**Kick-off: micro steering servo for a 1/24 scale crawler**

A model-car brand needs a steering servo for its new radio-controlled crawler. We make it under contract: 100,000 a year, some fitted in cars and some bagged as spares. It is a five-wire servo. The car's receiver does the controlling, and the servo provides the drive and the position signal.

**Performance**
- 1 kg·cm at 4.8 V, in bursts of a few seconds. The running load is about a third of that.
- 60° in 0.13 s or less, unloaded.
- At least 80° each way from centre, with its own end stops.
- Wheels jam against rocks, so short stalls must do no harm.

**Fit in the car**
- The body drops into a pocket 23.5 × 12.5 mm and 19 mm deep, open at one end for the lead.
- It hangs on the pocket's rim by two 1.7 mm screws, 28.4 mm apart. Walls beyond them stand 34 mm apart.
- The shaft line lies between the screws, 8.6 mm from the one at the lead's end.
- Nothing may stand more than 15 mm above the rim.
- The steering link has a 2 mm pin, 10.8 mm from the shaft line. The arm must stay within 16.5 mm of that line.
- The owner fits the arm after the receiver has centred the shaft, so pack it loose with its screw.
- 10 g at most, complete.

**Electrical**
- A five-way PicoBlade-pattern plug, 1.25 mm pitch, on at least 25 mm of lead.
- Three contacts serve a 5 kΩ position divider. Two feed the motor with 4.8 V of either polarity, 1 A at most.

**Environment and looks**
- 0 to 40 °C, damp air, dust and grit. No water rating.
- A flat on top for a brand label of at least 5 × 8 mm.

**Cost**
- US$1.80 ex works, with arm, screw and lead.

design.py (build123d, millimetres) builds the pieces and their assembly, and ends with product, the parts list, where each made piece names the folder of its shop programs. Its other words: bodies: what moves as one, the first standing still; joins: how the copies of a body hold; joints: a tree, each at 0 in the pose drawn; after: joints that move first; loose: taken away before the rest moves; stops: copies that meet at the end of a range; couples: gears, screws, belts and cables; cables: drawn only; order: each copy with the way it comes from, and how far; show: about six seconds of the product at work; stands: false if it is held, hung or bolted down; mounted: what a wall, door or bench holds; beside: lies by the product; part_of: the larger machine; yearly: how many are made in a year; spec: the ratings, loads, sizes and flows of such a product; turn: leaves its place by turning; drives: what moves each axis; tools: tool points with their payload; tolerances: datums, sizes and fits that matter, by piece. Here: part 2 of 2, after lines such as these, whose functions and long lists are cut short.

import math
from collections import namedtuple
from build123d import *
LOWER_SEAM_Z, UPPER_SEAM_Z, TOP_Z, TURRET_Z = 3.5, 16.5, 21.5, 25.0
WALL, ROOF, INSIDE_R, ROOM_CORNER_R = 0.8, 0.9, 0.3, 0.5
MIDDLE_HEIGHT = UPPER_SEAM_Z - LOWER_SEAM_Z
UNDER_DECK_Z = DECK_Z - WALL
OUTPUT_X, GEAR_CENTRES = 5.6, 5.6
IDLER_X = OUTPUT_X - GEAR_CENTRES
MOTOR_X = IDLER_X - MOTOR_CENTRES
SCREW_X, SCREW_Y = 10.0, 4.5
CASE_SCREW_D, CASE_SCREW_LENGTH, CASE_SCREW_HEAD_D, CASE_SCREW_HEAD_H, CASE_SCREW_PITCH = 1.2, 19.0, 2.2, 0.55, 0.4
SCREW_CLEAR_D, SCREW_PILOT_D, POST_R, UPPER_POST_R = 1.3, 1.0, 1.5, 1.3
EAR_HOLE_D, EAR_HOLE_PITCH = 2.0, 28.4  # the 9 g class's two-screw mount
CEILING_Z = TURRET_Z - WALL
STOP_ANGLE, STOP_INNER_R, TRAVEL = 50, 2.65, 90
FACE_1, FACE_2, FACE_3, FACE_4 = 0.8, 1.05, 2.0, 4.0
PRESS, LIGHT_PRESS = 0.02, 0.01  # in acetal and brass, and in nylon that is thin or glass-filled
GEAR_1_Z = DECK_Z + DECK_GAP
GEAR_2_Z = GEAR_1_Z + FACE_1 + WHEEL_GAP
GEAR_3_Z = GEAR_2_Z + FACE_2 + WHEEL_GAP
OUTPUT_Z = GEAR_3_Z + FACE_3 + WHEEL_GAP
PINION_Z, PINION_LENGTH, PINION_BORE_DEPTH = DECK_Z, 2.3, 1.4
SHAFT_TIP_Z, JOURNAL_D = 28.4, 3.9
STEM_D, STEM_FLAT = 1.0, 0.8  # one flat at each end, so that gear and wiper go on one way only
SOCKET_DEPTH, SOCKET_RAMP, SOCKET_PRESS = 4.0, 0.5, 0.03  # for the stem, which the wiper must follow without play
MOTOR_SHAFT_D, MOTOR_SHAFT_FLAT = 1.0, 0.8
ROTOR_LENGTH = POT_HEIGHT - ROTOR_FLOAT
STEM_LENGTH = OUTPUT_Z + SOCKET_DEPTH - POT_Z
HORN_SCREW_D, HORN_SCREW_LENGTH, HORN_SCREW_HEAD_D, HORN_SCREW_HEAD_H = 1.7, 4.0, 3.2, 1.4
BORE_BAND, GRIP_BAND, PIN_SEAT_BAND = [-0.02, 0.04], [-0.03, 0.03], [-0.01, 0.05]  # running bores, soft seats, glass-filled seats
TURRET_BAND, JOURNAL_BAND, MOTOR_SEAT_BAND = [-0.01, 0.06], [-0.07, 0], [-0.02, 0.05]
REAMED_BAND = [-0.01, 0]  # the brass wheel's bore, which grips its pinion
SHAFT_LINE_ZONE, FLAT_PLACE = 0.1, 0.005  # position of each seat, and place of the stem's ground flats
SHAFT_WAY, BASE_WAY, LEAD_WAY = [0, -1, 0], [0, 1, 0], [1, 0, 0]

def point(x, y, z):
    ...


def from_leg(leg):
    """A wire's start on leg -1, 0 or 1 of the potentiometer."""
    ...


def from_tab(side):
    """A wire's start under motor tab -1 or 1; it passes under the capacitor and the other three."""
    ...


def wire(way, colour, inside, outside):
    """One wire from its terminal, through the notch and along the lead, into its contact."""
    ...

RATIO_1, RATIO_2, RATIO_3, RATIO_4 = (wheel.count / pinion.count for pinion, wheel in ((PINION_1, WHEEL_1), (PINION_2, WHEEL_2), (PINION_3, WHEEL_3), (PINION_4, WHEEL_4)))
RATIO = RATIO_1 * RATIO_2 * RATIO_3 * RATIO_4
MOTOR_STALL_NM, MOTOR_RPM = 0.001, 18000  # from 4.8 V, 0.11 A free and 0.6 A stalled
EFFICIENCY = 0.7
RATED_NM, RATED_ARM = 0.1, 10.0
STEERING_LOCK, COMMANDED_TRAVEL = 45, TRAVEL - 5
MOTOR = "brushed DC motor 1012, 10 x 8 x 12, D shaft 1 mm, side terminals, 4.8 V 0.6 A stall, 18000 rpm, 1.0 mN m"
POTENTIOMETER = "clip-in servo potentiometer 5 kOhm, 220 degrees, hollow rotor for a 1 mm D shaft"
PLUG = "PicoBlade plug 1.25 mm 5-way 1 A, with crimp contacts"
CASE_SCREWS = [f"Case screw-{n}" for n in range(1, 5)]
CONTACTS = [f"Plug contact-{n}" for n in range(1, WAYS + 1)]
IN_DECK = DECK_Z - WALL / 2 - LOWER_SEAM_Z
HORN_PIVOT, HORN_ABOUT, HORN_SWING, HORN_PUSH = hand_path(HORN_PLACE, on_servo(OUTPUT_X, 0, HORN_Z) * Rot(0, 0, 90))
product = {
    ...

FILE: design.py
    "pieces": {
        "Middle case": {"folder": "middle_case", "material": "PA6-GF30", "finish": "black plastic"},
        "Bottom cover": {"folder": "bottom_cover", "material": "PA6-GF30", "finish": "black plastic"},
        "Top cover": {"folder": "top_cover", "material": "PA6-GF30", "finish": "black plastic"},
        "Label": {"folder": "label", "material": "PET", "finish": "#e6e6ea plastic"},
        # Nylon fills the thin hubs of the two fast gears, which carry little; of the three that carry the torque, the middle one is brass and its mates are acetal
        "Motor pinion": {"folder": "motor_pinion", "material": "PA6", "finish": "white plastic"},
        "First gear": {"folder": "first_gear", "material": "PA6", "finish": "white plastic"},
        "Second gear": {"folder": "second_gear", "material": "acetal (POM)", "finish": "white plastic"},
        "Third gear": {"folder": "third_gear", "material": "brass", "finish": "brass"},
        "Third pinion": {"folder": "third_pinion", "material": "brass", "finish": "brass"},
        "Output gear": {"folder": "output_gear", "material": "acetal (POM)", "finish": "white plastic"},
        "Output stem": {"folder": "output_stem", "material": "stainless steel 420", "finish": "stainless steel"},
        "Idler pin": {"folder": "idler_pin", "material": "stainless steel 420", "finish": "stainless steel"},
        "Horn": {"folder": "horn", "material": "acetal (POM)", "finish": "black plastic"},
        "Case screw": {"bought": f"thread-forming screw PA {CASE_SCREW_D:g}x{CASE_SCREW_LENGTH:g}, low pan head, cross recess", "material": "steel", "finish": "nickel",
                       "threads": [{"male": True, "d": CASE_SCREW_D, "pitch": -CASE_SCREW_PITCH, "from": [0, 0, 0], "to": [0, 0, -CASE_SCREW_LENGTH]}]},
        "Horn screw": {"bought": f"TAPPING {HORN_SCREW_D:g}x{HORN_SCREW_LENGTH:g}", "finish": "nickel"},
        "Motor can": {"bought": MOTOR, "material": "steel", "finish": "zinc steel", "grams": 2.7},
        "Motor brush cap": {"bought": MOTOR, "finish": "black plastic", "grams": 0.18},
        "Motor shaft": {"bought": MOTOR, "material": "steel", "finish": "steel", "grams": 0.09},
        "Capacitor": {"bought": "axial ceramic capacitor 100 nF 50 V", "material": "ceramic", "finish": "#d9a441 plastic", "grams": 0.1},
        "Potentiometer body": {"bought": POTENTIOMETER, "material": "PA6", "finish": "#58b558 plastic", "grams": 0.3},
        "Potentiometer rotor": {"bought": POTENTIOMETER, "material": "acetal (POM)", "finish": "black plastic", "grams": 0.1},
        "Plug housing": {"bought": PLUG, "material": "PA6", "finish": "white plastic", "grams": 0.06},
        "Plug contact": {"bought": PLUG, "material": "phosphor bronze", "finish": "tin", "grams": 0.01},
    },
    "bodies": {
        "case": ["Middle case-1"],
        "output": ["Output gear-1", "Output stem-1", "Potentiometer rotor-1"],
        "third gear": ["Third gear-1", "Third pinion-1"],
        "second gear": ["Second gear-1"],
        "first gear": ["First gear-1"],
        "rotor": ["Motor shaft-1", "Motor pinion-1"],
        "horn": ["Horn-1"],
    },
    "joins": [
        ["Motor pinion-1", "Motor shaft-1", "press"],  # a light push fit: the flat carries the torque, and the top cover's keeper holds it on
        ["Motor can-1", "Middle case-1", "glue"],
        ["Capacitor-1", "Motor brush cap-1", "solder"],  # to the cap's two tabs
        ["Potentiometer body-1", "Middle case-1", "snap"],  # the clips hold it up, and the crush ribs keep it from turning
        ["Idler pin-1", "Middle case-1", "press"],
        ["Output stem-1", "Potentiometer rotor-1", "press"],
        ["Output gear-1", "Output stem-1", "press"],
        ["Third gear-1", "Third pinion-1", "press"],
        ["Label-1", "Top cover-1", "glue"],  # self-adhesive
    ],
    "joints": [
        {"name": "output", "type": "hinge", "on": "case", "moves": "output", "at": point(OUTPUT_X, 0, TURRET_Z), "axis": SHAFT_WAY, "range": [-TRAVEL, TRAVEL],
         "after": {"horn.turn": HORN_SWING, "horn.slide": HORN_PUSH}},
        {"name": "third gear", "type": "hinge", "on": "case", "moves": "third gear", "at": point(IDLER_X, 0, GEAR_3_Z), "axis": SHAFT_WAY},
        {"name": "second gear", "type": "hinge", "on": "case", "moves": "second gear", "at": point(OUTPUT_X, 0, GEAR_2_Z), "axis": SHAFT_WAY},  # it runs free on the output stem
        {"name": "first gear", "type": "hinge", "on": "case", "moves": "first gear", "at": point(IDLER_X, 0, GEAR_1_Z), "axis": SHAFT_WAY},
        {"name": "rotor", "type": "hinge", "on": "case", "moves": "rotor", "at": point(MOTOR_X, 0, UNDER_DECK_Z), "axis": SHAFT_WAY},
        {"name": "horn", "type": "turn-slide", "loose": True, "on": "output", "moves": "horn", "at": HORN_PIVOT, "about": HORN_ABOUT, "axis": BASE_WAY,
         "range": {"turn": [0, HORN_SWING], "slide": [0, HORN_PUSH]}, "after": {"horn.turn": HORN_SWING}},
    ],
    "stops": [{"joint": "output", "at": end, "between": ["Output gear-1", "Top cover-1"]} for end in (-TRAVEL, TRAVEL)],
    "couples": [
        {"follows": "third gear", "drive": "output", "ratio": -RATIO_4, "between": ["Third pinion-1", "Output gear-1"]},
        {"follows": "second gear", "drive": "third gear", "ratio": -RATIO_3, "between": ["Second gear-1", "Third gear-1"]},
        {"follows": "first gear", "drive": "second gear", "ratio": -RATIO_2, "between": ["First gear-1", "Second gear-1"]},
        {"follows": "rotor", "drive": "first gear", "ratio": -RATIO_1, "between": ["Motor pinion-1", "First gear-1"]},
    ],
    "drives": [{"joint": "output", "by": ["Motor can-1", "Motor shaft-1"], "rated": RATED_NM, "peak": MOTOR_STALL_NM * RATIO * EFFICIENCY, "speed": 6 * MOTOR_RPM / RATIO, "brake": False}],
    "tools": [{"on": "Output gear-1", "at": point(OUTPUT_X, RATED_ARM, SHAFT_TIP_Z), "payload_kg": 1}],  # the load hangs on the fitted horn, at the 10 mm of the rating
    # The servo has no board: both rails come from the vehicle's receiver through the plug, and it stops when the receiver takes the drive away.
    # Motor rail: 4.8 V of either polarity from the receiver's H-bridge, 0.11 A free and 0.6 A stalled; red and black to the motor's tabs, 100 nF across them.
    # Sensor rail: 3.3 V, 0.7 mA; white and purple to the ends of the 5 kOhm track, orange from its wiper to the receiver's analogue input.
    # Wires are 30 AWG and the contacts carry 1 A. No wire crosses a joint.
    "cables": [
        wire(0, "#ece8d0", from_leg(1), [(15.2, -4.8, 7.1), (19.3, -4.1, 6.8), (25.9, -2.5, 6.0), (32.5, -2.8, 5.4), (37.8, -3.1, 5.4)]),
        wire(1, "#ff6a2a", from_leg(0), [(15.3, -4.9, 6.4), (19.4, -4.4, 6.1), (25.7, -3.2, 5.7), (32.1, -3.8, 5.6), (37.7, -4.0, 5.3)]),
        wire(2, "#5b3590", from_leg(-1), [(15.4, -5.0, 5.7), (19.7, -4.6, 5.4), (25.8, -3.6, 5.0), (32.2, -4.0, 4.5), (37.6, -4.7, 4.8)]),
        wire(3, "#e02a4a", from_tab(1), [(15.5, -5.1, 5.0), (19.9, -4.8, 4.7), (25.6, -4.4, 4.9), (31.8, -4.7, 5.4), (37.3, -5.5, 5.0)]),
        wire(4, "#1c1a18", from_tab(-1), [(15.6, -5.2, 4.3), (20.1, -5.0, 4.0), (25.7, -4.9, 4.2), (31.9, -5.2, 4.5), (37.7, -5.7, 4.2)]),
    ],
    "order": [
        {"put": ["Middle case-1"]},
        {"put": ["Idler pin-1"], "from": SHAFT_WAY, "travel": 8},  # pressed to the floor of its seat, with the boss on an anvil
        {"group": "motor", "steps": [
            {"put": ["Motor can-1", "Motor brush cap-1", "Motor shaft-1"]},
            {"put": ["Motor pinion-1"], "from": SHAFT_WAY, "travel": 5},
            {"put": ["Capacitor-1"], "from": LEAD_WAY, "travel": 5},
        ]},
        {"put": ["@motor"], "from": BASE_WAY, "travel": 18},
        {"group": "sensor", "steps": [
            {"put": ["Potentiometer body-1", "Potentiometer rotor-1"]},  # it lies on the bench, with its wiper at mid travel
            {"put": ["Output stem-1"], "from": SHAFT_WAY, "travel": 5},  # pressed in until it is flush with the underside
        ]},
        {"put": ["@sensor"], "from": BASE_WAY, "travel": 22},  # the stem finds its bearing first, and then stands up through the deck
        {"put": ["Plug housing-1", *CONTACTS], "from": LEAD_WAY, "travel": 10},  # it comes crimped to its five wires, which are soldered to tabs and legs here
        # Each gear goes onto a standing shaft. 0.05 g of PTFE-filled synthetic grease for plastics is shared among teeth, bores, thrust rings and the output journal.
        {"put": ["First gear-1"], "from": SHAFT_WAY, "travel": 12},
        {"put": ["Second gear-1"], "from": SHAFT_WAY, "travel": 12},
        {"group": "brass gear", "steps": [
            {"put": ["Third gear-1"]},
            {"put": ["Third pinion-1"], "from": SHAFT_WAY, "travel": 8},  # pressed in until it is flush with the wheel's underside
        ]},
        {"put": ["@brass gear"], "from": SHAFT_WAY, "travel": 12},
        {"put": ["Output gear-1"], "from": SHAFT_WAY, "travel": 8},  # lug away from the pin; the stem's foot stands on an anvil, so the clips take no load
        {"put": ["Top cover-1"], "from": SHAFT_WAY, "travel": 14},
        {"put": ["Bottom cover-1"], "from": BASE_WAY, "travel": 6},
        {"put": CASE_SCREWS, "from": BASE_WAY, "travel": 22},
        {"put": ["Label-1"], "from": SHAFT_WAY, "travel": 9},
        {"put": ["Horn-1", "Horn screw-1"], "from": [0, 0, 1], "travel": 10},  # packed with the servo, and fitted in the vehicle
    ],
    "show": [
        {"move": {"horn.turn": HORN_SWING}, "seconds": 0.7},
        {"move": {"horn.slide": HORN_PUSH}, "seconds": 0.5},
        {"move": {"output": STEERING_LOCK}, "seconds": 0.6},
        {"move": {"output": -STEERING_LOCK}, "seconds": 1.0},
        {"move": {"output": COMMANDED_TRAVEL}, "seconds": 1.2},
        {"move": {"output": -COMMANDED_TRAVEL}, "seconds": 1.4},
        {"move": {"output": 0}, "seconds": 0.8},
    ],
    # The seam and the idler pin's seat are the datums of the other shaft lines
    "tolerances": {
        "Middle case": {"datums": [[SCREW_X - POST_R + WALL / 2, SCREW_Y, MIDDLE_HEIGHT], [IDLER_X, 0, IN_DECK]],
                        "features": [{"at": [IDLER_X, 0, IN_DECK], "size": PIN_SEAT_BAND, "position": SHAFT_LINE_ZONE},
                                     {"at": [OUTPUT_X, 0, IN_DECK], "size": BORE_BAND, "position": SHAFT_LINE_ZONE},
                                     {"at": [MOTOR_X, 0, IN_DECK], "size": MOTOR_SEAT_BAND, "position": SHAFT_LINE_ZONE}]},
        "Top cover": {"datums": [[SCREW_X - POST_R + WALL / 2, SCREW_Y, 0], [IDLER_X, 0, CEILING_Z - UPPER_SEAM_Z]],
                      "features": [{"at": [IDLER_X, 0, CEILING_Z - UPPER_SEAM_Z], "size": BORE_BAND, "position": SHAFT_LINE_ZONE},
                                   {"at": [OUTPUT_X, 0, TURRET_Z - UPPER_SEAM_Z], "size": TURRET_BAND, "position": SHAFT_LINE_ZONE}]},
        "Motor pinion": {"features": [{"at": [(LIGHT_PRESS - MOTOR_SHAFT_D) / 2, 0, PINION_BORE_DEPTH / 2], "size": GRIP_BAND}]},
        **{gear: {"features": [{"at": [0, 0, FACE_1], "size": BORE_BAND}]} for gear in ("First gear", "Second gear", "Third pinion")},
        "Third gear": {"features": [{"at": [0, 0, FACE_3 / 2], "size": REAMED_BAND}]},
        "Output gear": {"features": [{"at": [JOURNAL_D / 2, 0, TURRET_Z - OUTPUT_Z], "size": JOURNAL_BAND},
                                     {"at": [-STEM_D / 2, 0, SOCKET_RAMP], "size": GRIP_BAND},
                                     {"at": [(SOCKET_PRESS - STEM_D) / 2, 0, SOCKET_DEPTH - SOCKET_RAMP], "size": GRIP_BAND}]},
        "Output stem": {"features": [{"at": [STEM_FLAT - STEM_D / 2, 0, z], "place": FLAT_PLACE} for z in (ROTOR_LENGTH / 2, STEM_LENGTH - ROTOR_LENGTH / 2)]},
    },
    "stands": False,
    "mounted": ["Top cover-1"],
    "beside": ["Horn-1", "Horn screw-1"],
    "spec": {
        "grams": 9.3,
        "volts": 4.8,
        "mates": [["Top cover-1", f"holes {EAR_HOLE_PITCH}"]],
        "loads": [{"joint": "output", "newton_metres": RATED_NM}],
    },
}
